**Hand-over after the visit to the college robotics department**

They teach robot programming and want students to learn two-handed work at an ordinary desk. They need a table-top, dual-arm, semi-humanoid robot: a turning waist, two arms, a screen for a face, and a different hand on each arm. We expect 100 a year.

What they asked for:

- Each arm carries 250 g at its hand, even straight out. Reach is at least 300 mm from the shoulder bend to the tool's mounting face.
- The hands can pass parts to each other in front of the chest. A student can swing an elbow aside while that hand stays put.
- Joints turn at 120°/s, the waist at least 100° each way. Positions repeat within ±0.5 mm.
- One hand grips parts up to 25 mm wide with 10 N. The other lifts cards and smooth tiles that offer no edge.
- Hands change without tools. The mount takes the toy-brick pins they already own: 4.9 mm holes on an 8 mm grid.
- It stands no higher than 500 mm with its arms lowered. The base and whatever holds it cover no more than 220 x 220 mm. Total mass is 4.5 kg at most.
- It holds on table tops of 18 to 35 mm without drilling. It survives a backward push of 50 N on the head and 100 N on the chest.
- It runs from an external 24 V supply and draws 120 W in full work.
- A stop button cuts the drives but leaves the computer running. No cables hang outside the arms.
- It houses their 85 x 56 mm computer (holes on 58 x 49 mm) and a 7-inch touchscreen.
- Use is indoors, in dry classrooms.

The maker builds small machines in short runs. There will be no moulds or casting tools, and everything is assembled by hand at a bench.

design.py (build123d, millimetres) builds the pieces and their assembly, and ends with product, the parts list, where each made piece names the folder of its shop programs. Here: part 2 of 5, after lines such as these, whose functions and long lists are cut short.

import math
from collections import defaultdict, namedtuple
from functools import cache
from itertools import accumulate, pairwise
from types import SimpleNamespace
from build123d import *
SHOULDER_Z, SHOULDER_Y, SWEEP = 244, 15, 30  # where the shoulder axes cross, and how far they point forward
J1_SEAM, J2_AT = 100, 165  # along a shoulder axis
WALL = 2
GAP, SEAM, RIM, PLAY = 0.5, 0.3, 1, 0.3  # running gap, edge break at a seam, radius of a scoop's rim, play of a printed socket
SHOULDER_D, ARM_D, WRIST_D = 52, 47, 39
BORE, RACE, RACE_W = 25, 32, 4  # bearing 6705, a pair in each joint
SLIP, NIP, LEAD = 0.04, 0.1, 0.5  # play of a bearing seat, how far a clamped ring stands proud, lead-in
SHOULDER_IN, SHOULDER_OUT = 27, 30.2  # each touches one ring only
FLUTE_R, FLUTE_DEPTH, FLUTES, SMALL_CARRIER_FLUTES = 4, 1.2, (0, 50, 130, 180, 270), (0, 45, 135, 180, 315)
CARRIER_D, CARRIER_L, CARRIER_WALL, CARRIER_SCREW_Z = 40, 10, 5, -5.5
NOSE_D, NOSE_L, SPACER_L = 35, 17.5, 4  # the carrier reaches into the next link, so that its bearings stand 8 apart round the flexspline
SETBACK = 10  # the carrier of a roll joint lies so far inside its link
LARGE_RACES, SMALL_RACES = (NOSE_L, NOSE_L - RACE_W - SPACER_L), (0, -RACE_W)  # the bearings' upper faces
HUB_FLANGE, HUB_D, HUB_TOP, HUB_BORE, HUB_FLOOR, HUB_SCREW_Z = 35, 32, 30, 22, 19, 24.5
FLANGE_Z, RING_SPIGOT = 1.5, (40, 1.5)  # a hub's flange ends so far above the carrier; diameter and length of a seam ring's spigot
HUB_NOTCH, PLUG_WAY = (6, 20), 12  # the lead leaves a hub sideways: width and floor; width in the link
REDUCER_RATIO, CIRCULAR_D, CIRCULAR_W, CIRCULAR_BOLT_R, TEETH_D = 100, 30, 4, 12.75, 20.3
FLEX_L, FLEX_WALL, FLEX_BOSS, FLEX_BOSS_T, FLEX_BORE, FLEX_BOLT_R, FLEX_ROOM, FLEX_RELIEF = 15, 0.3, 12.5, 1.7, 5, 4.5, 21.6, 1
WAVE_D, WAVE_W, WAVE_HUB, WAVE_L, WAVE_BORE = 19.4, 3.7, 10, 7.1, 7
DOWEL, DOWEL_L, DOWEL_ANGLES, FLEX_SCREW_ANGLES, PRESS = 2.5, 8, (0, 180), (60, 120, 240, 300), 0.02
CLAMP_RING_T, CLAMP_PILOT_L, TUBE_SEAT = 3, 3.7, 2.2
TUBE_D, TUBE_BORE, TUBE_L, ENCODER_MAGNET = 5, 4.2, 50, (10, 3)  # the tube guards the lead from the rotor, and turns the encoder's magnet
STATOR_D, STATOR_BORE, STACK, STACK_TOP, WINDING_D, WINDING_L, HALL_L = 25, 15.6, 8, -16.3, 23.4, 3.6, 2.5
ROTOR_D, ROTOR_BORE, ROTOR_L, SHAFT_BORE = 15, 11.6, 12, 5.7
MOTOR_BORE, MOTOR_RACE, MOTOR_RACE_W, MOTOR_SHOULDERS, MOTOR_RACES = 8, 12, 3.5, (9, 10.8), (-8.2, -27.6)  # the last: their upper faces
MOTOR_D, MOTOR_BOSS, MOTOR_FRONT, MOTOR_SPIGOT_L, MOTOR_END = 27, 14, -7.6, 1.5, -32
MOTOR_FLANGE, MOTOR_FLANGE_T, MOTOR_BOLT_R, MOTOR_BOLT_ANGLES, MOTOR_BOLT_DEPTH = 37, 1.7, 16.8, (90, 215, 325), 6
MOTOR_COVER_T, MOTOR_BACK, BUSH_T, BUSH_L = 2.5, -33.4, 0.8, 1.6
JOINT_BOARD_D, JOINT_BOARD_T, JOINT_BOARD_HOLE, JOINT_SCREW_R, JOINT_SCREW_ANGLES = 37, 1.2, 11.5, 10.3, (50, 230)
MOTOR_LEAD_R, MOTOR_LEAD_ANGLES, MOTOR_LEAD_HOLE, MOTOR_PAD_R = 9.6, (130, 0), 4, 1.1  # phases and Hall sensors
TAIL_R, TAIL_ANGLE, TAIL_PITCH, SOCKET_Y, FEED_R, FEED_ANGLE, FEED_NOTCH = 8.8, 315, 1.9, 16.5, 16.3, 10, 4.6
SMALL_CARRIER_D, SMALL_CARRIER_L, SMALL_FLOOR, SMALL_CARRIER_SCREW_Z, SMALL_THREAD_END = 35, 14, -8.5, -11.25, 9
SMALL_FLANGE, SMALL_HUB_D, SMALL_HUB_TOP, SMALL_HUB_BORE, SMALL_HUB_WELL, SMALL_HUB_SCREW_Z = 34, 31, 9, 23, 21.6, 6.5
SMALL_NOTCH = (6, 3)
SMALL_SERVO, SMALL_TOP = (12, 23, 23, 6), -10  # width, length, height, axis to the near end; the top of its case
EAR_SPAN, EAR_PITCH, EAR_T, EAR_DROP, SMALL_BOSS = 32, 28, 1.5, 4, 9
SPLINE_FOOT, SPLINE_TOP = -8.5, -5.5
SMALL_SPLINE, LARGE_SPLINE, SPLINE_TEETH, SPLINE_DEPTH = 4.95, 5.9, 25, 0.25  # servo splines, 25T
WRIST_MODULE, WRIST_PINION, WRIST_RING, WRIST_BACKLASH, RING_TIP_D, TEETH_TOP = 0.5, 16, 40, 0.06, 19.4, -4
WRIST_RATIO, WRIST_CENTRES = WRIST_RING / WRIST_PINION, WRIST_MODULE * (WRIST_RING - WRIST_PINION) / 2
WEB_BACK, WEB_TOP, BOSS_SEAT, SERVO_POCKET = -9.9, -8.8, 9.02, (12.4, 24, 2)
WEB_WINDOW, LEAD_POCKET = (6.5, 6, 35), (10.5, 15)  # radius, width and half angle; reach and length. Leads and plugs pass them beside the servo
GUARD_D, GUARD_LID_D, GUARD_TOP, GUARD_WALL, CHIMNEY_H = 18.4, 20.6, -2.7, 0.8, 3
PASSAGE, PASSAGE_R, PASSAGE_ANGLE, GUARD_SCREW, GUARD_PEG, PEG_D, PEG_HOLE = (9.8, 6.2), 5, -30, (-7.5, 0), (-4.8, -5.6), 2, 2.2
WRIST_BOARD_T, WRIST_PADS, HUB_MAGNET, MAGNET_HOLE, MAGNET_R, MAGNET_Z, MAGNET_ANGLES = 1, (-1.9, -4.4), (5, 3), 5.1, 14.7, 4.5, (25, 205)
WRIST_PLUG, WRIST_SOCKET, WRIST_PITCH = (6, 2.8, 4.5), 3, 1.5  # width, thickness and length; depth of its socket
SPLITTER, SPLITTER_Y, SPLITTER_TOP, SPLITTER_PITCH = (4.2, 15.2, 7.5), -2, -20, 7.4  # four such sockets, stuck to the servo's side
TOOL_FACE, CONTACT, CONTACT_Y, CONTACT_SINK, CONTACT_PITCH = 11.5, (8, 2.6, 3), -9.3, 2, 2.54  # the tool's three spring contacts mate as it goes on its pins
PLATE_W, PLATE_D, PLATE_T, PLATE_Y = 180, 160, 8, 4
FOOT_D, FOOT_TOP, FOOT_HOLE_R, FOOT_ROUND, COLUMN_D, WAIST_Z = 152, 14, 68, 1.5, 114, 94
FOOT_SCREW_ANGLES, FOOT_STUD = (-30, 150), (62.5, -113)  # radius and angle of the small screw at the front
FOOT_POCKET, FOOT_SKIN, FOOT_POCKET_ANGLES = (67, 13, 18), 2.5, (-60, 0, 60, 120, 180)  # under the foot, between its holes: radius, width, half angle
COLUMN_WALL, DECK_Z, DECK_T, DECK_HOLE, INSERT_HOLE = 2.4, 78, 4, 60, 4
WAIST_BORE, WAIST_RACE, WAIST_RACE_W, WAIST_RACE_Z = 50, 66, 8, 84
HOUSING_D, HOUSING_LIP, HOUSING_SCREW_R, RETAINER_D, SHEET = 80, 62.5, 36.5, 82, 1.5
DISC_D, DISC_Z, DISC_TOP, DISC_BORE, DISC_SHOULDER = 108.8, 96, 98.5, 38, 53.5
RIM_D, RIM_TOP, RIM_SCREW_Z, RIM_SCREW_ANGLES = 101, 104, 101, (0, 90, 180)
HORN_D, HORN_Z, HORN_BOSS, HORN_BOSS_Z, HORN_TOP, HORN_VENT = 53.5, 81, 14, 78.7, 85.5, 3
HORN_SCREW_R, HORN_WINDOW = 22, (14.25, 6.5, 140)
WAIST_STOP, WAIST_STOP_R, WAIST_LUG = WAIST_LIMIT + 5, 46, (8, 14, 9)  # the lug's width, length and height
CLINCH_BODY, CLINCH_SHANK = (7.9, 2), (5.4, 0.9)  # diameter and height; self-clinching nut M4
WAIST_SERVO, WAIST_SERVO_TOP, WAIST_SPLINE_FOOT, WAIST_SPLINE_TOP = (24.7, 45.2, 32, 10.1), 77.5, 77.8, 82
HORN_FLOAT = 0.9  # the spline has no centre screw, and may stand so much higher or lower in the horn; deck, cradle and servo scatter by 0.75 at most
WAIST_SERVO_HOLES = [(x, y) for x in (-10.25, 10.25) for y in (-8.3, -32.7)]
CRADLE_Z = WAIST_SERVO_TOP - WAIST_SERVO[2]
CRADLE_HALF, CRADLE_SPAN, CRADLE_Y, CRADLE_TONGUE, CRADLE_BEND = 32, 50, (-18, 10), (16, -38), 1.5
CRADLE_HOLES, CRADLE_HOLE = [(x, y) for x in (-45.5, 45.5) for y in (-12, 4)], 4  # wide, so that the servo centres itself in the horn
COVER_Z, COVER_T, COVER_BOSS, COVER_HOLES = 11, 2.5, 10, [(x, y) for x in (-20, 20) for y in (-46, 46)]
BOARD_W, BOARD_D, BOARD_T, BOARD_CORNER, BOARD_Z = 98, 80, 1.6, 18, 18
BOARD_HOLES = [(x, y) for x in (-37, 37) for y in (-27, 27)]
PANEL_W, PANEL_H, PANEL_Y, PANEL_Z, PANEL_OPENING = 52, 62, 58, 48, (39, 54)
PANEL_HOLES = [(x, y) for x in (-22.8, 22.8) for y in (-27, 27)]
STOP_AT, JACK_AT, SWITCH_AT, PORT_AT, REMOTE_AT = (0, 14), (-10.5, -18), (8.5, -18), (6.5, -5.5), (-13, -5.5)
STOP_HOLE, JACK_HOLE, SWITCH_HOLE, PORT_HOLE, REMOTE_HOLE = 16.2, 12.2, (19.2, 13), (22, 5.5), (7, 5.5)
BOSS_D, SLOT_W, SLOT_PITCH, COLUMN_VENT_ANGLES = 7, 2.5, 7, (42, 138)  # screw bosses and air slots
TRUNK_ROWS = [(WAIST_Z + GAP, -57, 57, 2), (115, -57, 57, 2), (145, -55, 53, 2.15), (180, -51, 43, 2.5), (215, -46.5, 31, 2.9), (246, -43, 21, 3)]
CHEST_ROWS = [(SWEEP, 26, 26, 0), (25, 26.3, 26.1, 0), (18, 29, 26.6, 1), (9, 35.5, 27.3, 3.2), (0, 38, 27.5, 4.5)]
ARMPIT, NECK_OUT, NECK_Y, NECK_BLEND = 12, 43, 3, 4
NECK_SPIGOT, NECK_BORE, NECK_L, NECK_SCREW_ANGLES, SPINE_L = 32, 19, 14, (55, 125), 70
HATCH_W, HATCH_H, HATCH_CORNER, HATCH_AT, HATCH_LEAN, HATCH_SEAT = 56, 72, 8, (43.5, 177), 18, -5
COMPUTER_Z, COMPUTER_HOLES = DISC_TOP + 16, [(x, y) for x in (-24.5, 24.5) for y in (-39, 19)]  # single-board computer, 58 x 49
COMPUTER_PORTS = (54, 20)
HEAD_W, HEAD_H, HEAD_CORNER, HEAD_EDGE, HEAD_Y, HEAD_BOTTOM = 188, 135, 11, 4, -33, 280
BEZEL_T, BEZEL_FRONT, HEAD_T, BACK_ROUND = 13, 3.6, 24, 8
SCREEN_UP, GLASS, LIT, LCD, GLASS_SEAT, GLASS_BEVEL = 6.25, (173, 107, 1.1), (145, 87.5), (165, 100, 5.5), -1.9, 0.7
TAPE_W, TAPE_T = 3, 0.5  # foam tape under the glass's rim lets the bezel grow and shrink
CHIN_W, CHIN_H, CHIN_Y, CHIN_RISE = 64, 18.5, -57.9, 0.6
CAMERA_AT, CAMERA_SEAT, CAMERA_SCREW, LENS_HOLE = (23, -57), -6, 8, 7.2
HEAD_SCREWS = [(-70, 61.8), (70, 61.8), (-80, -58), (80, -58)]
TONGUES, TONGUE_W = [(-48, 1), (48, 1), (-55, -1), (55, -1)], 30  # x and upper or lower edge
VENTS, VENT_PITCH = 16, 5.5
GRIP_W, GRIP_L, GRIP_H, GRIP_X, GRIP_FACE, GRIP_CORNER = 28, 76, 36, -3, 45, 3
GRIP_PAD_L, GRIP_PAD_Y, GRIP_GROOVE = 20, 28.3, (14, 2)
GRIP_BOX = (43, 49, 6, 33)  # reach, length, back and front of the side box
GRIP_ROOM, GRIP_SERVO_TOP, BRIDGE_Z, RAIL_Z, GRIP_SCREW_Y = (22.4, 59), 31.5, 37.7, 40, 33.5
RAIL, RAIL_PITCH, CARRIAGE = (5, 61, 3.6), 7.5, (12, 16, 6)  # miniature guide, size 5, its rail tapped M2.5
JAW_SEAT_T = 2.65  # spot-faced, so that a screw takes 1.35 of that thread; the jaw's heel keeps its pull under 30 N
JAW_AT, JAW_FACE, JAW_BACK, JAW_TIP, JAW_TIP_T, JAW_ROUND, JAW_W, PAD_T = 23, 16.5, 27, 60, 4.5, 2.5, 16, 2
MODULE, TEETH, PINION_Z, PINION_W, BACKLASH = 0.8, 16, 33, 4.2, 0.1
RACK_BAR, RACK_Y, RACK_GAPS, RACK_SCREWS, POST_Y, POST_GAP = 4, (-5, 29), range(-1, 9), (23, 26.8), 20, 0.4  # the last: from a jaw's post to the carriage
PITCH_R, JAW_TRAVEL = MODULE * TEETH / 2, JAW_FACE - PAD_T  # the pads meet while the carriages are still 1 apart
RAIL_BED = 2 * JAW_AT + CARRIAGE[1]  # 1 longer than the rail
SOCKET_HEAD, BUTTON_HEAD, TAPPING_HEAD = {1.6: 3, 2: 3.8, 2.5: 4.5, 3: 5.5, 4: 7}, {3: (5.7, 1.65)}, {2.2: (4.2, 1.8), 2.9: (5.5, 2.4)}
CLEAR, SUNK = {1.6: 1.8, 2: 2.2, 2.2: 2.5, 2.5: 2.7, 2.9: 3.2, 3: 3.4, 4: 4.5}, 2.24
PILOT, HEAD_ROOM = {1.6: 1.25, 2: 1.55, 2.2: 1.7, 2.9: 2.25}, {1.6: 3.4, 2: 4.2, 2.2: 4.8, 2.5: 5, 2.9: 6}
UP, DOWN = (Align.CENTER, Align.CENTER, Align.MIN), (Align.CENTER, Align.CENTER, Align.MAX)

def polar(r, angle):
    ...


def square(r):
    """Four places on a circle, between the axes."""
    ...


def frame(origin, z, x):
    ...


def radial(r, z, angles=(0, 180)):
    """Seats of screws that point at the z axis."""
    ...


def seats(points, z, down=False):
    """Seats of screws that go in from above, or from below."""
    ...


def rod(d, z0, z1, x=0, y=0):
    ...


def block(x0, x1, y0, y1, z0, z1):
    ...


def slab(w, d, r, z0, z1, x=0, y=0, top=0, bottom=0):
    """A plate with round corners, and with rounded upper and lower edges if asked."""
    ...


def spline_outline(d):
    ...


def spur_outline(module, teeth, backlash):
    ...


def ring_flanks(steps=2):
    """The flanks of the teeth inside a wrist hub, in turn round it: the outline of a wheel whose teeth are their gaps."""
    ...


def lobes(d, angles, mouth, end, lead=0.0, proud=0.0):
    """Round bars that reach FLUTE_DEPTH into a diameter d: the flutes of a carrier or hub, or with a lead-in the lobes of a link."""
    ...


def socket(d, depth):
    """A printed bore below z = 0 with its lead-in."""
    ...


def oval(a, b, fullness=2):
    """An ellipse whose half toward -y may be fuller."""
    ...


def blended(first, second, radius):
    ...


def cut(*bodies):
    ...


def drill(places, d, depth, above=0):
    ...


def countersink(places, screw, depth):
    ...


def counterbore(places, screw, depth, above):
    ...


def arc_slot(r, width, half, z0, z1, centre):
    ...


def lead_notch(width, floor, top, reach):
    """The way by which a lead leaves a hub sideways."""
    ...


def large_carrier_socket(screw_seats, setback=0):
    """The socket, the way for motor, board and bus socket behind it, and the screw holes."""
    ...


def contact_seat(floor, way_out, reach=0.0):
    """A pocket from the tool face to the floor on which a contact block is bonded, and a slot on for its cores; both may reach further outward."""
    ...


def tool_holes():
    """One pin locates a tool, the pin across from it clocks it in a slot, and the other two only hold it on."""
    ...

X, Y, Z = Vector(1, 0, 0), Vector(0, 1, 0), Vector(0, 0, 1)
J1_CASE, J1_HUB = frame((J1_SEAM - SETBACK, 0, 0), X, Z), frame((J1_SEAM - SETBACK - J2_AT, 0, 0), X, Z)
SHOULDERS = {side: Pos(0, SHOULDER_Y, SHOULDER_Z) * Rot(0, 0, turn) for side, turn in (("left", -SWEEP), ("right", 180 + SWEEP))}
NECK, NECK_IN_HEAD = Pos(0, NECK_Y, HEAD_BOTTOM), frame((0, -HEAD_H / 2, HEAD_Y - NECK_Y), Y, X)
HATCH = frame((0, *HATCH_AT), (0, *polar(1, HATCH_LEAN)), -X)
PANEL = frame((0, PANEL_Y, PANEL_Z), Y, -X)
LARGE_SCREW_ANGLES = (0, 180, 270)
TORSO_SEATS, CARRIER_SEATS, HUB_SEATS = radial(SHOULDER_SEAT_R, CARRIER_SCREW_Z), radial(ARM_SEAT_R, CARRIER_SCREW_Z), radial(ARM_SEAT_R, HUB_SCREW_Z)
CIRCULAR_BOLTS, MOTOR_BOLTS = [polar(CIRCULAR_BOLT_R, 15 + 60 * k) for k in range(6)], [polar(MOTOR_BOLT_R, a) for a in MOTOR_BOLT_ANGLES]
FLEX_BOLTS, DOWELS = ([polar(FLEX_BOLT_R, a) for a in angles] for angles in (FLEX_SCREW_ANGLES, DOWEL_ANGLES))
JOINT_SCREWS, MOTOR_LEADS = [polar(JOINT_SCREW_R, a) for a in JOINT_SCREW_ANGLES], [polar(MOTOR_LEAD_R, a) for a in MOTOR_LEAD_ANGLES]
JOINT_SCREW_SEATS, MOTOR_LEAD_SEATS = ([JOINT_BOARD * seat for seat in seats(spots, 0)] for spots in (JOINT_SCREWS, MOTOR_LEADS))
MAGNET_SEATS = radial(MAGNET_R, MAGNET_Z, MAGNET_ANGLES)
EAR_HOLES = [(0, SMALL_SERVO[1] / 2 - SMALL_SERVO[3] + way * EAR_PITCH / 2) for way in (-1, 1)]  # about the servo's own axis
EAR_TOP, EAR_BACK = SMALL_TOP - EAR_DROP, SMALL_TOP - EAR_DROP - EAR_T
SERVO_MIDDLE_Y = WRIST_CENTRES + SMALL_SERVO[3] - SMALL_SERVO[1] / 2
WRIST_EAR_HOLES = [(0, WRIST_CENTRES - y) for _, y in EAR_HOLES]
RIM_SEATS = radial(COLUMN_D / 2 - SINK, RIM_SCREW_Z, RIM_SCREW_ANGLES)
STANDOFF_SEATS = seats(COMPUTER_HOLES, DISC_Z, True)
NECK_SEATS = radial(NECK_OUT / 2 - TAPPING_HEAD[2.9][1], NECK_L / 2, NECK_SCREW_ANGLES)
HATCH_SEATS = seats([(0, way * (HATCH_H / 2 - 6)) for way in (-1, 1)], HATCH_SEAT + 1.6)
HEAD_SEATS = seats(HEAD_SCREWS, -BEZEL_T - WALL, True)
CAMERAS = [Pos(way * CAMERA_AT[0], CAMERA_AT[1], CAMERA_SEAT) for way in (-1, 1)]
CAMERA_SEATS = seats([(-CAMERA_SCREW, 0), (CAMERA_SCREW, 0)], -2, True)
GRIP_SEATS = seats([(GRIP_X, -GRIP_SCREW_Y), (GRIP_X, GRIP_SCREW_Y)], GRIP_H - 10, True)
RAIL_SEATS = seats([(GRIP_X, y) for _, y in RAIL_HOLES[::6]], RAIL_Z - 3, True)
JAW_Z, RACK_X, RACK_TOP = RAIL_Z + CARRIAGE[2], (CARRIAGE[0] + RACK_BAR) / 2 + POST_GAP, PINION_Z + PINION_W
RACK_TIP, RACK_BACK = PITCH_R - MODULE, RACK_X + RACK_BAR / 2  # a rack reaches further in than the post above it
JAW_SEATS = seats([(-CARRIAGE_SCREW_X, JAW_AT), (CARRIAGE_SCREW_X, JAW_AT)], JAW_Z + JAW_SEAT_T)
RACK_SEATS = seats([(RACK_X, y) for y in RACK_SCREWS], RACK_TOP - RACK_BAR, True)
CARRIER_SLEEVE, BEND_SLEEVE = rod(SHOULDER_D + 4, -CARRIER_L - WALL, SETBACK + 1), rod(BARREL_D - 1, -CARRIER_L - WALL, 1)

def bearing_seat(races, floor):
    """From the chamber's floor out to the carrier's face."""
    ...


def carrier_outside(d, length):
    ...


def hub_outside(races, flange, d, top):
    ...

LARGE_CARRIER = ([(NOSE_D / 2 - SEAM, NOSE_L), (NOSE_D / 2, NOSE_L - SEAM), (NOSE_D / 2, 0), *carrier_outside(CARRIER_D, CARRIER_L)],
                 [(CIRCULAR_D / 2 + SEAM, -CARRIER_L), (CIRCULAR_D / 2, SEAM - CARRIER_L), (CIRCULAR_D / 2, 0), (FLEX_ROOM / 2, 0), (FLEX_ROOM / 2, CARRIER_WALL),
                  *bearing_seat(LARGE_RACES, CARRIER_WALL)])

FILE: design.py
SMALL_CARRIER = (carrier_outside(SMALL_CARRIER_D, SMALL_CARRIER_L), [(0, -SMALL_CARRIER_L), (0, WEB_TOP), *bearing_seat(SMALL_RACES, WEB_TOP)])
HUB_FOOT = LARGE_RACES[1] - RACE_W
LARGE_HUB = (hub_outside(LARGE_RACES, HUB_FLANGE, HUB_D, HUB_TOP),
             [(HUB_BORE / 2 + LEAD, HUB_TOP), (HUB_BORE / 2, HUB_TOP - LEAD), (HUB_BORE / 2, HUB_FLOOR), (FLEX_BORE / 2, HUB_FLOOR), (FLEX_BORE / 2, FLEX_L),
              (FLEX_ROOM / 2, FLEX_L), (FLEX_ROOM / 2, HUB_FOOT)])
TEETH_FOOT = SMALL_RACES[1] - RACE_W
SMALL_HUB = (hub_outside(SMALL_RACES, SMALL_FLANGE, SMALL_HUB_D, SMALL_HUB_TOP),
             [(SMALL_HUB_BORE / 2 + LEAD, SMALL_HUB_TOP), (SMALL_HUB_BORE / 2, SMALL_HUB_TOP - LEAD), (SMALL_HUB_BORE / 2, FLANGE_Z), (SMALL_HUB_WELL / 2, FLANGE_Z),
              (SMALL_HUB_WELL / 2, TEETH_TOP), (RING_TIP_D / 2, TEETH_TOP), (RING_TIP_D / 2, TEETH_FOOT)])
SPACER_D = RACE - 0.1


def make_large_carrier():
    with BuildPart() as part:
        with BuildSketch(Plane.XZ):
            Polygon(*sum(LARGE_CARRIER, []), align=None)
        revolve(axis=Axis.Z)
        cut(*lobes(CARRIER_D, FLUTES, 0, -CARRIER_L))
        drill(seats(CIRCULAR_BOLTS, CARRIER_WALL), 2, CARRIER_WALL)  # M2
        drill(seats(MOTOR_BOLTS, -CARRIER_L, True), 1.6, MOTOR_BOLT_DEPTH)  # M1.6
        drill(radial(CARRIER_D / 2, CARRIER_SCREW_Z, LARGE_SCREW_ANGLES), 2.5, CARRIER_D / 2)  # M2.5
    return part.part


def make_bearing_spacer():
    with BuildPart() as part:
        Cylinder(SPACER_D / 2, SPACER_L, align=DOWN)
        Hole(SHOULDER_OUT / 2)
    return part.part


def make_large_hub():
    with BuildPart() as part:
        with BuildSketch(Plane.XZ):
            Polygon(*sum(LARGE_HUB, []), align=None)
        revolve(axis=Axis.Z)
        cut(*lobes(HUB_D, FLUTES, NOSE_L + FLANGE_Z, HUB_TOP))
        with BuildSketch(Plane.XY.offset(FLEX_L)):  # the flexspline's diaphragm stays free
            Circle(FLEX_ROOM / 2)
            Circle(FLEX_BOSS / 2, mode=Mode.SUBTRACT)
        extrude(amount=FLEX_RELIEF, mode=Mode.SUBTRACT)
        lead_notch(*HUB_NOTCH, HUB_TOP, HUB_D)
        drill(seats(FLEX_BOLTS, HUB_FLOOR), CLEAR[2], HUB_FLOOR - FLEX_L)
        drill(seats(DOWELS, HUB_FLOOR), DOWEL - PRESS, HUB_FLOOR - FLEX_L)
        drill(radial(HUB_D / 2, HUB_SCREW_Z, LARGE_SCREW_ANGLES), 2.5, HUB_D / 2)  # M2.5
    return part.part


CLAMP_RING_TOP = FLEX_L - FLEX_BOSS_T
CLAMP_RING_Z, FLEX_PILOT_R = CLAMP_RING_TOP - CLAMP_RING_T, (FLEX_BORE - PRESS) / 2
TUBE_TOP, TUBE_HOLE = CLAMP_RING_Z + TUBE_SEAT, TUBE_D + 0.1
TUBE_END = TUBE_TOP - TUBE_L
CLAMP_RING = ([(FLEX_PILOT_R, CLAMP_RING_TOP + CLAMP_PILOT_L), (FLEX_PILOT_R, CLAMP_RING_TOP), (FLEX_BOSS / 2 - SEAM, CLAMP_RING_TOP),
               (FLEX_BOSS / 2, CLAMP_RING_TOP - SEAM), (FLEX_BOSS / 2, CLAMP_RING_Z)],
              [(TUBE_HOLE / 2, CLAMP_RING_Z), (TUBE_HOLE / 2, TUBE_TOP), (TUBE_BORE / 2, TUBE_TOP), (TUBE_BORE / 2, CLAMP_RING_TOP + CLAMP_PILOT_L)])
STACK_END, FLANGE_BACK, SHAFT_END, COVER_FACE = STACK_TOP - STACK, -CARRIER_L - MOTOR_FLANGE_T, MOTOR_RACES[1] - MOTOR_RACE_W, MOTOR_BACK + MOTOR_COVER_T
ROTOR_TOP, FRONT_RACE_END = STACK_TOP + (ROTOR_L - STACK) / 2, MOTOR_RACES[0] - MOTOR_RACE_W
MOTOR_PILOT_R, STATOR_SEAT_R, MOTOR_SEAT_R, SPIGOT_Z = (CIRCULAR_D - PRESS) / 2, (STATOR_D + SLIP) / 2, (MOTOR_RACE + PRESS) / 2, MOTOR_SPIGOT_L - CARRIER_L
SHAFT_R, ROTOR_SEAT_R, WAVE_SEAT_R = (MOTOR_BORE - PRESS) / 2, (ROTOR_BORE - SLIP) / 2, (WAVE_BORE + PRESS) / 2
SHAFT_SHOULDER_R, MOTOR_LIP_R = (d / 2 for d in MOTOR_SHOULDERS)
MOTOR_HOUSING = ([(MOTOR_BOSS / 2, MOTOR_FRONT), (MOTOR_BOSS / 2, SPIGOT_Z), (MOTOR_PILOT_R - SEAM, SPIGOT_Z), (MOTOR_PILOT_R, SPIGOT_Z - SEAM), (MOTOR_PILOT_R, -CARRIER_L),
                  (MOTOR_FLANGE / 2, -CARRIER_L), (MOTOR_FLANGE / 2, FLANGE_BACK), (MOTOR_D / 2, FLANGE_BACK), (MOTOR_D / 2, MOTOR_END)],
                 [(STATOR_SEAT_R + SEAM, MOTOR_END), (STATOR_SEAT_R, MOTOR_END + SEAM), (STATOR_SEAT_R, STACK_TOP), (WINDING_D / 2 + SEAM, STACK_TOP),
                  (WINDING_D / 2 + SEAM, FRONT_RACE_END), (MOTOR_SEAT_R + SEAM, FRONT_RACE_END), (MOTOR_SEAT_R, FRONT_RACE_END + SEAM), (MOTOR_SEAT_R, MOTOR_RACES[0]),
                  (MOTOR_LIP_R, MOTOR_RACES[0]), (MOTOR_LIP_R, MOTOR_FRONT)])
MOTOR_COVER = ([(MOTOR_BOSS / 2, MOTOR_RACES[1]), (MOTOR_BOSS / 2, COVER_FACE), (STATOR_D / 2 - SEAM, COVER_FACE), (STATOR_D / 2, COVER_FACE - SEAM),
                (STATOR_D / 2, MOTOR_END), (MOTOR_D / 2, MOTOR_END), (MOTOR_D / 2, MOTOR_BACK)],
               [(MOTOR_LIP_R, MOTOR_BACK), (MOTOR_LIP_R, SHAFT_END), (MOTOR_SEAT_R, SHAFT_END), (MOTOR_SEAT_R, MOTOR_RACES[1] - SEAM), (MOTOR_SEAT_R + SEAM, MOTOR_RACES[1])])
ROTOR_SHAFT = ([(WAVE_SEAT_R - SEAM, 0), (WAVE_SEAT_R, -SEAM), (WAVE_SEAT_R, -WAVE_L), (SHAFT_R, -WAVE_L), (SHAFT_R, FRONT_RACE_END), (SHAFT_SHOULDER_R, FRONT_RACE_END),
                (SHAFT_SHOULDER_R, ROTOR_TOP + 1), (ROTOR_BORE / 2 + LEAD, ROTOR_TOP + 1), (ROTOR_BORE / 2 + LEAD, ROTOR_TOP), (ROTOR_SEAT_R, ROTOR_TOP),
                (ROTOR_SEAT_R, ROTOR_TOP - ROTOR_L + SEAM), (ROTOR_SEAT_R - SEAM, ROTOR_TOP - ROTOR_L), (SHAFT_SHOULDER_R, ROTOR_TOP - ROTOR_L), (SHAFT_SHOULDER_R, MOTOR_RACES[1]),
                (SHAFT_R, MOTOR_RACES[1]), (SHAFT_R, SHAFT_END + SEAM), (SHAFT_R - SEAM, SHAFT_END)],
               [(SHAFT_BORE / 2, SHAFT_END), (SHAFT_BORE / 2, 0)])
BUSH_R, BUSH_TOP = MOTOR_LIP_R - SLIP / 2, MOTOR_BACK + BUSH_L
GUIDE_BUSH = ([(BUSH_R - SEAM, BUSH_TOP), (BUSH_R, BUSH_TOP - SEAM), (BUSH_R, MOTOR_BACK), (MOTOR_D / 2, MOTOR_BACK), (MOTOR_D / 2, MOTOR_BACK - BUSH_T)],
              [(TUBE_HOLE / 2, MOTOR_BACK - BUSH_T), (TUBE_HOLE / 2, BUSH_TOP)])


def make_clamp_ring():
    """Inside the flexspline: it takes the screws and dowels, centres the boss in the hub, and carries the guide tube."""
    with BuildPart() as part:
        with BuildSketch(Plane.XZ):
            Polygon(*sum(CLAMP_RING, []), align=None)
        revolve(axis=Axis.Z)
        drill(seats(FLEX_BOLTS, CLAMP_RING_TOP), 2, CLAMP_RING_T)  # M2
        drill(seats(DOWELS, CLAMP_RING_TOP), DOWEL, CLAMP_RING_T)
    return part.part


def make_guide_tube():
    with BuildPart() as part:
        with BuildSketch(Plane.XY.offset(TUBE_TOP)):
            Circle(TUBE_D / 2)
            Circle(TUBE_BORE / 2, mode=Mode.SUBTRACT)
        extrude(amount=-TUBE_L)
    return part.part


def make_motor_housing():
    with BuildPart() as part:
        with BuildSketch(Plane.XZ):
            Polygon(*sum(MOTOR_HOUSING, []), align=None)
        revolve(axis=Axis.Z)
        drill(seats(MOTOR_BOLTS, -CARRIER_L), CLEAR[1.6], MOTOR_FLANGE_T)
    return part.part


def make_motor_cover():
    with BuildPart() as part:
        with BuildSketch(Plane.XZ):
            Polygon(*sum(MOTOR_COVER, []), align=None)
        revolve(axis=Axis.Z)
        drill(JOINT_SCREW_SEATS, 1.6, BUSH_T + MOTOR_COVER_T)  # M1.6
        drill(MOTOR_LEAD_SEATS, MOTOR_LEAD_HOLE, BUSH_T + MOTOR_COVER_T)
    return part.part


def make_rotor_shaft():
    with BuildPart() as part:
        with BuildSketch(Plane.XZ):
            Polygon(*sum(ROTOR_SHAFT, []), align=None)
        revolve(axis=Axis.Z)
    return part.part


def make_guide_bush():
    """It steadies the guide tube, and keeps the joint board off the metal."""
    with BuildPart() as part:
        with BuildSketch(Plane.XZ):
            Polygon(*sum(GUIDE_BUSH, []), align=None)
        revolve(axis=Axis.Z)
        drill(JOINT_SCREW_SEATS, CLEAR[1.6], BUSH_T)
        drill(MOTOR_LEAD_SEATS, MOTOR_LEAD_HOLE, BUSH_T)
    return part.part


def make_joint_board():
    with BuildPart() as part:
        with BuildSketch():
            Circle(JOINT_BOARD_D / 2)
            Circle(JOINT_BOARD_HOLE / 2, mode=Mode.SUBTRACT)
            with PolarLocations(FEED_R + FEED_NOTCH / 2, 1, FEED_ANGLE):  # the incoming lead passes the edge
                SlotCenterToCenter(FEED_NOTCH, FEED_NOTCH, mode=Mode.SUBTRACT)
            with Locations(*JOINT_SCREWS):
                Circle(CLEAR[1.6] / 2, mode=Mode.SUBTRACT)
        extrude(amount=JOINT_BOARD_T)
    return part.part


def make_small_carrier():
    reach, length = LEAD_POCKET
    with BuildPart() as part:
        with BuildSketch(Plane.XZ):
            Polygon(*sum(SMALL_CARRIER, []), align=None)
        revolve(axis=Axis.Z)
        cut(*lobes(SMALL_CARRIER_D, SMALL_CARRIER_FLUTES, SMALL_FLOOR, -SMALL_CARRIER_L))
        cut(slab(*SERVO_POCKET, -SMALL_CARRIER_L, WEB_BACK, y=SERVO_MIDDLE_Y), slab(reach, length, SERVO_POCKET[2], -SMALL_CARRIER_L, WEB_BACK, reach / 2, SPLITTER_Y))
        arc_slot(*WEB_WINDOW, WEB_BACK, WEB_TOP, -WEB_WINDOW[2])  # window for the leads
        drill(seats([(0, WRIST_CENTRES)], WEB_TOP), BOSS_SEAT, WEB_TOP - WEB_BACK)
        drill(seats([GUARD_PEG], WEB_TOP), PEG_HOLE, SMALL_CARRIER_L)
        drill(seats([GUARD_SCREW], WEB_TOP), 1.6, SMALL_CARRIER_L)  # M1.6
        drill(seats(WRIST_EAR_HOLES, -SMALL_CARRIER_L, True), 2, SMALL_CARRIER_L + TEETH_FOOT)  # M2
        drill(radial(SMALL_CARRIER_D / 2, SMALL_CARRIER_SCREW_Z), 2, SMALL_CARRIER_D / 2 - SMALL_THREAD_END)  # M2
    return part.part


def make_small_hub():
    flanks = ring_flanks()
    with BuildPart() as part:
        with BuildSketch(Plane.XZ):
            Polygon(*sum(SMALL_HUB, []), align=None)
        revolve(axis=Axis.Z)
        with BuildSketch(Plane.XY.offset(TEETH_FOOT)):  # the teeth
            with BuildLine():
                for flank, following in pairwise([*flanks, flanks[0]]):
                    ThreePointArc(*flank)
                    Line(flank[-1], following[0])
            make_face()
        extrude(amount=TEETH_TOP - TEETH_FOOT, mode=Mode.SUBTRACT)
        cut(*lobes(SMALL_HUB_D, FLUTES, FLANGE_Z, SMALL_HUB_TOP))
        lead_notch(*SMALL_NOTCH, SMALL_HUB_TOP, SMALL_HUB_D)
        drill(radial(SMALL_HUB_D / 2, SMALL_HUB_SCREW_Z), 2, SMALL_HUB_D / 2)  # M2
        drill(MAGNET_SEATS, MAGNET_HOLE, MAGNET_R / 2, 1)
    return part.part


def make_wrist_pinion():
    with BuildPart() as part:
        with BuildSketch(Plane.XY.offset(SPLINE_FOOT)):
            add(spur_outline(WRIST_MODULE, WRIST_PINION, WRIST_BACKLASH / 2))
        extrude(amount=TEETH_TOP - SPLINE_FOOT)
        with BuildSketch(Plane.XY.offset(SPLINE_FOOT)):
            Polygon(*spline_outline(SMALL_SPLINE), align=None)
        extrude(amount=SPLINE_TOP - SPLINE_FOOT, mode=Mode.SUBTRACT)
        countersink([Pos(0, 0, TEETH_TOP)], 2, TEETH_TOP - SPLINE_FOOT)
    return part.part

def make_gear_guard():
    """It stands on the carrier's web. Its lid leaves a gap of 0.5 to the hub, which no core can enter, and its passage takes a lead with its plug."""
    lid, room, (length, width) = GUARD_TOP - GUARD_WALL, WRIST_MODULE * (WRIST_PINION + 2) + 2 * PLAY, PASSAGE
    (pad_x, pad_y), half = WRIST_PADS, WRIST_PITCH + 0.8
    with BuildPart() as part:
        with BuildSketch(Plane.XZ):
            Polygon((0, WEB_TOP), (GUARD_D / 2 - SEAM, WEB_TOP), (GUARD_D / 2, WEB_TOP + SEAM), (GUARD_D / 2, lid), (GUARD_LID_D / 2, lid), (GUARD_LID_D / 2, GUARD_TOP),
                    (0, GUARD_TOP), align=None)
        revolve(axis=Axis.Z)
        cut(rod(room, WEB_TOP, lid, 0, WRIST_CENTRES), block(-room / 2, room / 2, WRIST_CENTRES, GUARD_D, WEB_TOP, lid))  # room for the pinion
        cut(slab(WRIST_PLUG[0] + 1, 2 * half, 0.5, WEB_TOP, GUARD_TOP, pad_x + WRIST_PLUG[0] / 2 - 0.4, pad_y))  # and for the board's own lead
        with BuildSketch(Plane.XY.offset(GUARD_TOP)):  # chimney
            with PolarLocations(PASSAGE_R, 1, PASSAGE_ANGLE):
                SlotOverall(length + 2 * GUARD_WALL, width + 2 * GUARD_WALL, rotation=90)
        extrude(amount=CHIMNEY_H)
        with BuildSketch(Plane.XY.offset(WEB_TOP)):
            with PolarLocations(PASSAGE_R, 1, PASSAGE_ANGLE):
                SlotOverall(length, width, rotation=90)
        extrude(amount=GUARD_TOP + CHIMNEY_H - WEB_TOP, mode=Mode.SUBTRACT)
        fillet(part.edges().group_by(Axis.Z)[-1], SEAM)
        add(rod(PEG_D, WEB_BACK + 0.2, WEB_TOP, *GUARD_PEG))
        drill(seats([GUARD_SCREW], GUARD_TOP), CLEAR[1.6], GUARD_TOP - WEB_TOP)
    return part.part


def make_wrist_board():
    length, width = (size + 2 * GUARD_WALL + 0.4 for size in PASSAGE)
    with BuildPart() as part:
        with BuildSketch():
            Circle(GUARD_LID_D / 2)
            with PolarLocations(PASSAGE_R + (GUARD_D - width) / 2, 1, PASSAGE_ANGLE):  # the guard's chimney clocks it
                RectangleRounded(GUARD_D, length, width / 2, mode=Mode.SUBTRACT)
            with Locations(GUARD_SCREW):
                Circle(CLEAR[1.6] / 2, mode=Mode.SUBTRACT)
        extrude(amount=WRIST_BOARD_T)
    return part.part


# ================================================================ base and waist
FOOT_HOLES = [polar(FOOT_HOLE_R, 30 + 60 * k) for k in range(6)]
STUD_HOLE, WAIST_STOP_HOLE = [polar(*FOOT_STUD)], [(0, -WAIST_STOP_R)]
COLUMN_BORE, DECK_TOP, RACE_TOP = COLUMN_D - 2 * COLUMN_WALL, DECK_Z + DECK_T, WAIST_RACE_Z + WAIST_RACE_W


def make_mounting_plate():
    with BuildPart() as part:
        with BuildSketch():
            with Locations((0, PLATE_Y)):
                RectangleRounded(PLATE_W, PLATE_D, 1)
        extrude(amount=PLATE_T)
        drill(seats(FOOT_HOLES, PLATE_T), 4, PLATE_T)  # M4
        drill(seats(STUD_HOLE, PLATE_T), 3, PLATE_T)  # M3
    return part.part


@cache
def make_column():
    with BuildPart() as part:
        with BuildSketch(Plane.XZ) as outline:
            Polygon((0, PLATE_T), (FOOT_D / 2, PLATE_T), (FOOT_D / 2, FOOT_TOP), (COLUMN_D / 2, FOOT_TOP), (COLUMN_D / 2, WAIST_Z), (0, WAIST_Z), align=None)
            fillet(outline.vertices().group_by(Axis.Y)[1], FOOT_ROUND)
        revolve(axis=Axis.Z)
        drill(seats(FOOT_HOLES, FOOT_TOP), CLEAR[4], FOOT_TOP)
        drill(seats(STUD_HOLE, FOOT_TOP), CLEAR[3], FOOT_TOP)
        for angle in FOOT_POCKET_ANGLES:
            arc_slot(*FOOT_POCKET, PLATE_T, FOOT_TOP - FOOT_SKIN, angle)
        drill(radial(COLUMN_D / 2, WAIST_Z - 2, [-90]), 2, 1, 1)  # zero mark of the waist
        add(PANEL * slab(PANEL_W, PANEL_H, 3, -12, 0))  # seat of the port panel
        cut(rod(COLUMN_BORE, PLATE_T, DECK_Z), rod(COLUMN_BORE, DECK_TOP + DECK_T, WAIST_Z))  # rooms under and over the deck
        cut(rod(DECK_HOLE, DECK_Z, DECK_TOP), rod(HOUSING_D + PLAY, DECK_TOP, WAIST_Z))  # cable way, and seat of the bearing's housing
        cut(PANEL * slab(*PANEL_OPENING, 2, -14, 0))
        drill([PANEL * seat for seat in seats(PANEL_HOLES, 0)], PILOT[2.2], 6)
        with Locations(*seats(COVER_HOLES, COVER_Z + COVER_T)):
            Cylinder(COVER_BOSS / 2, 7.5, align=UP)
        drill(seats(COVER_HOLES, COVER_Z, True), PILOT[2.9], 11)
        drill(seats(CRADLE_HOLES, DECK_Z, True), PILOT[2.9], 9)
        with Locations(*seats(square(HOUSING_SCREW_R), DECK_Z)):
            Cylinder(INSERT_HOLE + GAP, WALL, align=DOWN)
        drill(seats(square(HOUSING_SCREW_R), DECK_TOP), INSERT_HOLE, DECK_T + WALL)
        for way in (-1, 1):  # lugs of the waist's end stop
            with Locations(Rot(0, 0, way * WAIST_STOP) * Pos(way * (SOCKET_HEAD[4] + WAIST_LUG[1]) / 2, -WAIST_STOP_R, DECK_TOP + DECK_T) * Rot(0, 0, 90)):
                Box(*WAIST_LUG, align=UP)
        for seat in radial(COLUMN_D / 2, PANEL_Z, COLUMN_VENT_ANGLES):  # air for the converters
            with BuildSketch(Plane(seat)):
                with GridLocations(SLOT_PITCH, 0, 8, 1):
                    SlotOverall(18, SLOT_W, rotation=90)
            extrude(amount=-2 * COLUMN_WALL, mode=Mode.SUBTRACT)
    return part.part


def make_base_cover():
    with BuildPart() as part:
        with BuildSketch(Plane.XY.offset(COVER_Z)):
            Circle((COLUMN_BORE - 2 * PLAY) / 2)
            with Locations(*COVER_HOLES):
                Circle(CLEAR[2.9] / 2, mode=Mode.SUBTRACT)
        extrude(amount=COVER_T)
        with Locations(*seats(BOARD_HOLES, BOARD_Z)):
            Cylinder(BOSS_D / 2, BOARD_Z - PLATE_T - 1, align=DOWN)
        drill(seats(BOARD_HOLES, BOARD_Z), PILOT[2.9], BOARD_Z - PLATE_T)
    return part.part


def make_motion_board():
    with BuildPart() as part:
        with BuildSketch() as outline:
            Rectangle(BOARD_W, BOARD_D)
            chamfer(outline.vertices(), BOARD_CORNER)
            with Locations(*BOARD_HOLES):
                Circle(CLEAR[2.9] / 2, mode=Mode.SUBTRACT)
        extrude(amount=BOARD_T)
    return part.part


def make_port_panel():
    with BuildPart() as part:
        with BuildSketch():
            RectangleRounded(PANEL_W, PANEL_H, 3)
            for spots, d in ((PANEL_HOLES, CLEAR[2.2]), ([STOP_AT], STOP_HOLE), ([JACK_AT], JACK_HOLE)):
                with Locations(*spots):
                    Circle(d / 2, mode=Mode.SUBTRACT)
            for spot, size in ((SWITCH_AT, SWITCH_HOLE), (PORT_AT, PORT_HOLE), (REMOTE_AT, REMOTE_HOLE)):
                with Locations(spot):
                    Rectangle(*size, mode=Mode.SUBTRACT)
        extrude(amount=SHEET)
    return part.part


def make_waist_cradle():
    low, high, out = CRADLE_Z - SHEET, DECK_Z - SHEET, CRADLE_HALF + SHEET
    with BuildPart() as part:
        with BuildSketch(Plane.XZ.offset(-CRADLE_Y[1])) as hat:
            Polygon((0, low), (out, low), (out, high), (CRADLE_SPAN, high), (CRADLE_SPAN, DECK_Z), (CRADLE_HALF, DECK_Z), (CRADLE_HALF, CRADLE_Z), (0, CRADLE_Z), align=None)
            for levels, radius in (((CRADLE_Z, high), CRADLE_BEND), ((low, DECK_Z), CRADLE_BEND + SHEET)):
                fillet([v for v in hat.vertices() if round(v.Y, 2) in levels and 1 < v.X < CRADLE_SPAN - 1], radius)
            mirror(about=Plane.YZ)
        extrude(amount=CRADLE_Y[1] - CRADLE_Y[0])
        add(block(-CRADLE_TONGUE[0], CRADLE_TONGUE[0], CRADLE_TONGUE[1], CRADLE_Y[0], low, CRADLE_Z))
        drill(seats(WAIST_SERVO_HOLES, CRADLE_Z), CLEAR[2], SHEET)
        drill(seats(CRADLE_HOLES, DECK_Z), CRADLE_HOLE, SHEET)
    return part.part


SEAT_R, JOURNAL_R, HORN_PILOT_R = (WAIST_RACE + SLIP) / 2, (WAIST_BORE - SLIP) / 2, DISC_BORE / 2 - 0.03
HOUSING_TOP, JOURNAL_END = RACE_TOP - NIP, WAIST_RACE_Z + NIP  # so that retainer and horn clamp the rings
WAIST_HOUSING = ([(HOUSING_D / 2 - SEAM, HOUSING_TOP), (HOUSING_D / 2, HOUSING_TOP - SEAM), (HOUSING_D / 2, DECK_TOP + LEAD), (HOUSING_D / 2 - LEAD, DECK_TOP)],
                 [(HOUSING_LIP / 2, DECK_TOP), (HOUSING_LIP / 2, WAIST_RACE_Z), (SEAT_R, WAIST_RACE_Z), (SEAT_R, HOUSING_TOP - SEAM), (SEAT_R + SEAM, HOUSING_TOP)])
WAIST_DISC = ([(JOURNAL_R - LEAD, JOURNAL_END), (JOURNAL_R, JOURNAL_END + LEAD), (JOURNAL_R, RACE_TOP), (DISC_SHOULDER / 2, RACE_TOP), (DISC_SHOULDER / 2, DISC_Z),
               (DISC_D / 2 - SEAM, DISC_Z), (DISC_D / 2, DISC_Z + SEAM), (DISC_D / 2, RIM_TOP - LEAD), (DISC_D / 2 - LEAD, RIM_TOP)],
              [(RIM_D / 2, RIM_TOP), (RIM_D / 2, DISC_TOP), (DISC_BORE / 2 + 1, DISC_TOP), (DISC_BORE / 2, DISC_TOP - 1), (DISC_BORE / 2, JOURNAL_END)])
WAIST_HORN = ([(HORN_BOSS / 2 - SEAM, HORN_BOSS_Z), (HORN_BOSS / 2, HORN_BOSS_Z + SEAM), (HORN_BOSS / 2, HORN_Z), (HORN_D / 2, HORN_Z), (HORN_D / 2, WAIST_RACE_Z),
               (HORN_PILOT_R, WAIST_RACE_Z), (HORN_PILOT_R, HORN_TOP - SEAM), (HORN_PILOT_R - SEAM, HORN_TOP)],
              [(HORN_VENT / 2, HORN_TOP), (HORN_VENT / 2, HORN_BOSS_Z)])


def make_waist_housing():
    with BuildPart() as part:
        with BuildSketch(Plane.XZ):
            Polygon(*sum(WAIST_HOUSING, []), align=None)
        revolve(axis=Axis.Z)
        drill(seats(square(HOUSING_SCREW_R), RACE_TOP), CLEAR[3], RACE_TOP - DECK_TOP)
    return part.part


def make_bearing_retainer():
    with BuildPart() as part:
        with BuildSketch():
            Circle(RETAINER_D / 2)
            Circle(HOUSING_LIP / 2, mode=Mode.SUBTRACT)
            with Locations(*square(HOUSING_SCREW_R)):
                Circle(CLEAR[3] / 2, mode=Mode.SUBTRACT)
        extrude(amount=SHEET)
    return part.part


def make_waist_disc():
    with BuildPart() as part:
        with BuildSketch(Plane.XZ):
            Polygon(*sum(WAIST_DISC, []), align=None)
        revolve(axis=Axis.Z)
        drill(seats(square(HORN_SCREW_R), DISC_TOP), 3, DISC_TOP - WAIST_RACE_Z)  # M3
        countersink(STANDOFF_SEATS, 2.5, DISC_TOP - DISC_Z)
        drill(seats(WAIST_STOP_HOLE, DISC_TOP), CLINCH_SHANK[0], DISC_TOP - DISC_Z)  # for the nut of the stop screw
        drill(radial(DISC_D / 2, RIM_SCREW_Z, RIM_SCREW_ANGLES), 2.5, DISC_D - RIM_D)  # M2.5
    return part.part


def make_waist_horn():
    with BuildPart() as part:
        with BuildSketch(Plane.XZ):
            Polygon(*sum(WAIST_HORN, []), align=None)
        revolve(axis=Axis.Z)
        with BuildSketch(Plane.XY.offset(HORN_BOSS_Z)):
            Polygon(*spline_outline(LARGE_SPLINE), align=None)
        extrude(amount=WAIST_SPLINE_TOP + HORN_FLOAT - HORN_BOSS_Z, mode=Mode.SUBTRACT)
        arc_slot(*HORN_WINDOW, HORN_Z, HORN_TOP, 90)  # window for the leads
        drill(seats(square(HORN_SCREW_R), WAIST_RACE_Z), CLEAR[3], WAIST_RACE_Z - HORN_Z)
    return part.part


# ================================================================ torso and head
def chest(wall):
    """The shoulders: one tube, bent forward, that deepens toward the middle."""
    along, forward = polar(J1_SEAM, SWEEP)
    radius = along / math.sin(math.radians(SWEEP))
    centre = Vector(0, SHOULDER_Y - forward - polar(radius, SWEEP)[0], SHOULDER_Z)
    sections = []
    for angle, deep, high, shift in [(-row[0], *row[1:]) for row in CHEST_ROWS] + CHEST_ROWS[-2::-1]:
        c, s = polar(1, angle)
        sections.append(Plane(centre + Vector(s, c) * (radius + shift), x_dir=(-s, -c, 0), z_dir=(c, -s, 0)) * oval(deep - wall, high - wall))
    return Solid.make_loft(sections)


def trunk(wall):
    return Solid.make_loft([Pos(0, (front + back) / 2, z) * oval(COLUMN_D / 2 - wall, (back - front) / 2 - wall, n) for z, front, back, n in TRUNK_ROWS])


def hatch_lugs(top):
    return [HATCH * block(-6, 6, way * HATCH_H / 2 - 11, way * HATCH_H / 2 + 11, HATCH_SEAT - 6, top) for way in (-1, 1)]


@cache
def torso_shell():
    skin = blended(chest(0), trunk(0), ARMPIT)
    skin = blended(skin, NECK * rod(NECK_OUT, -22, 0), NECK_BLEND)
    sleeves = [shoulder * J1_CASE * CARRIER_SLEEVE for shoulder in SHOULDERS.values()]
    rests = [Rot(0, 0, a) * block(DISC_D / 2 - 3, COLUMN_D, -6, 6, RIM_TOP, RIM_TOP + 3) for a in range(0, 360, 90)]  # on the waist disc's rim
    return skin - (chest(WALL).fuse(trunk(WALL)) - [*sleeves, *hatch_lugs(5), *rests, rod(COLUMN_D + 9, 0, RIM_TOP)])


@cache
def make_torso():
    with BuildPart() as part:
        add(torso_shell())
        with Locations(NECK):  # spigot for the head, and the way for its leads
            Cylinder(NECK_SPIGOT / 2, NECK_L, align=UP)
            chamfer(part.edges().group_by(Axis.Z)[-1], LEAD)
            cut(rod(NECK_BORE, -25, NECK_L))
            drill(NECK_SEATS, PILOT[2.9], 11)
        cut(rod(DISC_D + PLAY, 0, RIM_TOP))
        countersink(RIM_SEATS, 2.5, 4)
        with Locations(*(shoulder * J1_CASE for shoulder in SHOULDERS.values())):
            large_carrier_socket(TORSO_SEATS, SETBACK)
            cut(rod(SHOULDER_D - 2 * WALL, 1, SETBACK - WALL))  # plain wall between carrier and seam
        cut(HATCH * slab(HATCH_W, HATCH_H, HATCH_CORNER, -16, 6) - hatch_lugs(HATCH_SEAT))
        drill([HATCH * seat for seat in HATCH_SEATS], PILOT[2.2], 9)
        with BuildSketch(Plane((0, 40, COMPUTER_Z + 9), x_dir=-X, z_dir=Y)):  # window for the computer's ports
            RectangleRounded(*COMPUTER_PORTS, 3)
        extrude(amount=20, mode=Mode.SUBTRACT)
    return part.part


@cache
def make_rear_cover():
    with BuildPart() as part:
        add(torso_shell() & HATCH * slab(HATCH_W - 2 * PLAY, HATCH_H - 2 * PLAY, HATCH_CORNER - SEAM, -16, 6))
        cut(*hatch_lugs(HATCH_SEAT))
        with Locations(HATCH):
            counterbore(HATCH_SEATS, 2.2, 3, 8)
        with BuildSketch(Plane(HATCH).offset(5)):
            with GridLocations(0, SLOT_PITCH, 1, 5):
                SlotOverall(36, SLOT_W)
        extrude(amount=-14, mode=Mode.SUBTRACT)
    return part.part


@cache
def make_bezel():
    with BuildPart() as part:
        with BuildSketch():
            RectangleRounded(HEAD_W, HEAD_H, HEAD_CORNER)
        extrude(amount=-BEZEL_T)
        fillet(part.edges().group_by(Axis.Z)[-1], HEAD_EDGE)
        add(slab(CHIN_W, CHIN_H, 2, -HEAD_EDGE - 1, CHIN_RISE, y=CHIN_Y, top=0.5))
        with BuildSketch(Plane.XY.offset(-BEZEL_T)):  # the room behind the front, less the screw bosses
            RectangleRounded(HEAD_W - 2 * WALL, HEAD_H - 2 * WALL, HEAD_CORNER - WALL)
            with Locations(*HEAD_SCREWS):
                Circle(BOSS_D / 2, mode=Mode.SUBTRACT)
        extrude(amount=BEZEL_T - BEZEL_FRONT, mode=Mode.SUBTRACT)
        cut(slab(GLASS[0] + 2 * PLAY, GLASS[1] + 2 * PLAY, 2, GLASS_SEAT - TAPE_T, 1, y=SCREEN_UP))  # seat of the touch glass
        chamfer(part.faces().sort_by(SortBy.AREA).filter_by(lambda face: abs(face.center().Z) < 0.01)[-1].inner_wires()[0].edges(), GLASS_BEVEL)
        cut(slab(LCD[0] + 1, LCD[1] + 1, 1, -BEZEL_T, 0, y=SCREEN_UP))  # opening for the 7 inch panel
        drill(HEAD_SEATS, PILOT[2.2], 10.5)
        with Locations(*CAMERAS):
            with GridLocations(2 * CAMERA_SCREW, 0, 2, 1):
                Cylinder(2.5, 3, align=UP)
            drill(CAMERA_SEATS, PILOT[2.2], 7)
            with Locations((0, 0, CHIN_RISE - CAMERA_SEAT)):
                CounterSinkHole(LENS_HOLE / 2, LENS_HOLE / 2 + 0.8, CHIN_RISE - CAMERA_SEAT, 90)
        with Locations((0, HEAD_H / 2 - 1, -3)):  # air slots along the upper edge
            with GridLocations(VENT_PITCH, 0, VENTS, 1):
                Box(SLOT_W, 4, 5, mode=Mode.SUBTRACT)
    return part.part


@cache
def make_head_back():
    def tray(wall):
        return slab(HEAD_W - 2 * wall, HEAD_H - 2 * wall, HEAD_CORNER - wall, wall - HEAD_T, -BEZEL_T, bottom=BACK_ROUND - wall)

    def spine(wall, start):
        body = rod(NECK_OUT - 2 * wall, start, SPINE_L - wall)
        return NECK_IN_HEAD * body.fillet(19 - wall, body.edges().group_by(Axis.Z)[-1])

    edge = HEAD_H / 2 - WALL
    with BuildPart() as part:
        add([tray(0), spine(0, 0)])
        cut(tray(WALL) - NECK_IN_HEAD * rod(NECK_OUT - WALL, 0, NECK_L + WALL), spine(WALL, NECK_L + WALL))
        add([rod(HEAD_ROOM[2.2] + 3.6, -HEAD_T, -BEZEL_T, x, y) & tray(0.5) for x, y in HEAD_SCREWS])
        for x, way in TONGUES:  # they locate the bezel
            with Locations((x, way * (edge - 0.7), -BEZEL_T)):
                Box(TONGUE_W, 2.4, 3, align=DOWN)
            with Locations((x, way * (edge - PLAY - 0.75), -BEZEL_T)):
                Box(TONGUE_W, 1.5, 2, align=UP)
        counterbore(HEAD_SEATS, 2.2, 3, 12)
        with Locations(NECK_IN_HEAD):
            cut(Rot(180, 0, 0) * socket(NECK_SPIGOT, NECK_L + 3))
            counterbore(NECK_SEATS, 2.9, 4, 4)
        with BuildSketch(Plane.XY.offset(-HEAD_T)):  # air slots
            with Locations((0, 32)):
                with GridLocations(SLOT_PITCH, 0, 11, 1):
                    SlotOverall(30, SLOT_W, rotation=90)
        extrude(amount=WALL, mode=Mode.SUBTRACT)
    return part.part


# ================================================================ gripper and suction tool
GRIP_SERVO = Pos(GRIP_X, 0, GRIP_SERVO_TOP - SMALL_TOP)
GRIP_EAR_SEATS = [GRIP_SERVO * seat for seat in seats(EAR_HOLES, EAR_TOP)]
CONTACT_FLOOR = CONTACT[2]  # in a tool


@cache
def make_gripper_housing():
    reach, length, back, front = GRIP_BOX
    width, long, high, near = SMALL_SERVO
    side, floor = GRIP_X - GRIP_W / 2, GRIP_SERVO_TOP - high
    with BuildPart() as part:
        with BuildSketch():
            with Locations((GRIP_X, 0)):
                RectangleRounded(GRIP_W - 2, GRIP_L, GRIP_CORNER)
        extrude(amount=GRIP_H)
        fillet(part.edges().group_by(Axis.Z)[0], 2)
        add([slab(GRIP_W, GRIP_PAD_L, GRIP_CORNER, 0, GRIP_H - 1, GRIP_X, way * GRIP_PAD_Y, bottom=2.5) for way in (-1, 1)])  # end pads
        add(slab(reach, length, 2, back, front, reach / 2, top=1.2, bottom=1.2))  # side box
        drill([frame((side, 0, -14), -X, Y)], 46, 2.2)  # thumb hollow
        with Locations((side, 0, GRIP_H - 4.5)):  # a groove in each pad
            with GridLocations(0, 2 * GRIP_PAD_Y - 2.6, 1, 2):
                Box(2, *GRIP_GROOVE, mode=Mode.SUBTRACT)
        # Rooms, and a post under each ear of the servo
        cut(slab(*GRIP_ROOM, 2, floor, GRIP_H, GRIP_X), slab(reach - 2 * WALL, length - 2 * WALL, 1, back + WALL, front - WALL, reach / 2))
        cut(*(slab(GRIP_ROOM[0], 11, 2, WALL, GRIP_H, GRIP_X, way * (GRIP_ROOM[1] - 11) / 2) for way in (-1, 1)))
        with Locations(*((GRIP_X, y, WALL) for _, y in EAR_HOLES)):
            Box(width, BOSS_D, GRIP_SERVO_TOP - EAR_DROP - EAR_T - WALL, align=UP)
        cut(slab(width + 1, long + PLAY, 0.5, floor - PLAY, GRIP_H, GRIP_X, long / 2 - near))
        drill(GRIP_EAR_SEATS, PILOT[2.2], 8)
        tool_holes()
        contact_seat(CONTACT_FLOOR, floor)
        cut(block(GRIP_X - GRIP_ROOM[0] / 2, CONTACT_PITCH + 0.7, CONTACT_Y - 0.8, CONTACT_Y + 0.8, floor - 2, floor + 4))  # the cores leave the post sideways
        cut(block(GRIP_X - GRIP_ROOM[0] / 2, GRIP_X - width / 2, CONTACT_Y, long - near, floor - 2, floor))  # and lie along the servo
        counterbore(GRIP_SEATS, 2.2, 12, GRIP_H)
    return part.part


@cache
def make_gripper_plate():
    slot = RACK_BAR / 2 + GAP
    with BuildPart() as part:
        with BuildSketch(Plane.XY.offset(GRIP_H)):
            with Locations((GRIP_X, 0)):
                RectangleRounded(GRIP_W - 2, GRIP_L - 3, GRIP_CORNER)
        extrude(amount=GRIP_FACE - GRIP_H)
        fillet(part.edges().group_by(Axis.Z)[-1], 2)
        with Locations((GRIP_X, 0, 0)):
            with Locations((0, 0, RAIL_Z)):  # bed of the rail; its ends stop the carriages
                Box(JAW_W + 2 * PLAY, RAIL_BED, GRIP_FACE - RAIL_Z, align=UP, mode=Mode.SUBTRACT)
            with Locations((0, 0, GRIP_H)):  # room for the pinion, a groove for each rack, and a slot for each jaw's post
                Box(2 * RACK_X, 2 * (PITCH_R + MODULE + 1), BRIDGE_Z - GRIP_H, align=UP, mode=Mode.SUBTRACT)
                with GridLocations(RACK_TIP + RACK_BACK, 0, 2, 1):
                    Box(RACK_BACK - RACK_TIP + 2 * GAP, 2 * (RACK_Y[1] + GAP), BRIDGE_Z - GRIP_H, align=UP, mode=Mode.SUBTRACT)
                with PolarLocations(0, 2):
                    cut(block(RACK_X - slot, RACK_X + slot, POST_Y - JAW_TRAVEL - GAP, RACK_Y[1] + GAP, 0, GRIP_FACE - GRIP_H))
            cut(rod(SOCKET_HEAD[2] + 1.2, GRIP_H, RAIL_Z))
            with Locations(*((way * (GRIP_ROOM[0] / 2 - 2), way * (2 - GRIP_ROOM[1] / 2), BRIDGE_Z) for way in (-1, 1))):  # pegs in two corners of the housing
                Cylinder(2 - PLAY / 2, RACK_BAR, align=DOWN)
        counterbore(RAIL_SEATS, 2.5, 3, 1)
        drill(GRIP_SEATS, PILOT[2.2], 17)
    return part.part


def make_jaw():
    heel, seat = JAW_AT + CARRIAGE[1] / 2, JAW_Z + JAW_SEAT_T
    with BuildPart() as part:
        with BuildSketch(Plane.YZ):
            Polygon((JAW_FACE, JAW_Z), (heel, JAW_Z), (heel, seat), (JAW_BACK, seat), (JAW_BACK, JAW_Z + 5), (JAW_FACE + JAW_TIP_T, JAW_TIP), (JAW_FACE, JAW_TIP), align=None)
        extrude(amount=JAW_W / 2, both=True)
        fillet(part.edges().group_by(Axis.Z)[-1].sort_by(Axis.Y)[-1], JAW_ROUND)
        add(block(RACK_X - RACK_BAR / 2, RACK_X + RACK_BAR / 2, POST_Y, RACK_Y[1], RACK_TOP, JAW_Z + 5))  # post for the rack
        counterbore(JAW_SEATS, 2, 3, JAW_TIP - JAW_Z)
        drill(RACK_SEATS, PILOT[1.6], RACK_BAR + 6)
    return part.part


def make_rack():
    pitch, lean = math.pi * MODULE, math.tan(math.radians(20))
    tip, root = PITCH_R - MODULE, PITCH_R + 1.25 * MODULE
    half_gap = lambda x: pitch / 4 + BACKLASH / 2 - (x - PITCH_R) * lean
    with BuildPart() as part:
        with BuildSketch(Plane.XY.offset(RACK_TOP)):
            with Locations(((RACK_TIP + RACK_BACK) / 2, sum(RACK_Y) / 2)):
                Rectangle(RACK_BACK - RACK_TIP, RACK_Y[1] - RACK_Y[0])
            with Locations(*((0, k * pitch) for k in RACK_GAPS)):
                Polygon((tip, -half_gap(tip)), (root, -half_gap(root)), (root, half_gap(root)), (tip, half_gap(tip)), align=None, mode=Mode.SUBTRACT)
        extrude(amount=-RACK_BAR)
        drill(RACK_SEATS, CLEAR[1.6], RACK_BAR)
    return part.part


def make_jaw_pad():
    with BuildPart() as part:
        with BuildSketch():
            RectangleRounded(JAW_W, JAW_TIP - JAW_Z, 1)
        extrude(amount=PAD_T)
    return part.part


PINION_SPLINE_TOP = GRIP_SERVO_TOP - SMALL_TOP + SPLINE_TOP


def make_pinion():
    with BuildPart() as part:
        with BuildSketch(Plane.XY.offset(PINION_Z)):
            add(spur_outline(MODULE, TEETH, BACKLASH))
            Circle(CLEAR[2] / 2, mode=Mode.SUBTRACT)
        extrude(amount=PINION_W)
        with BuildSketch(Plane.XY.offset(PINION_Z)):
            Polygon(*spline_outline(SMALL_SPLINE), align=None)
        extrude(amount=PINION_SPLINE_TOP - PINION_Z, mode=Mode.SUBTRACT)
    return part.part
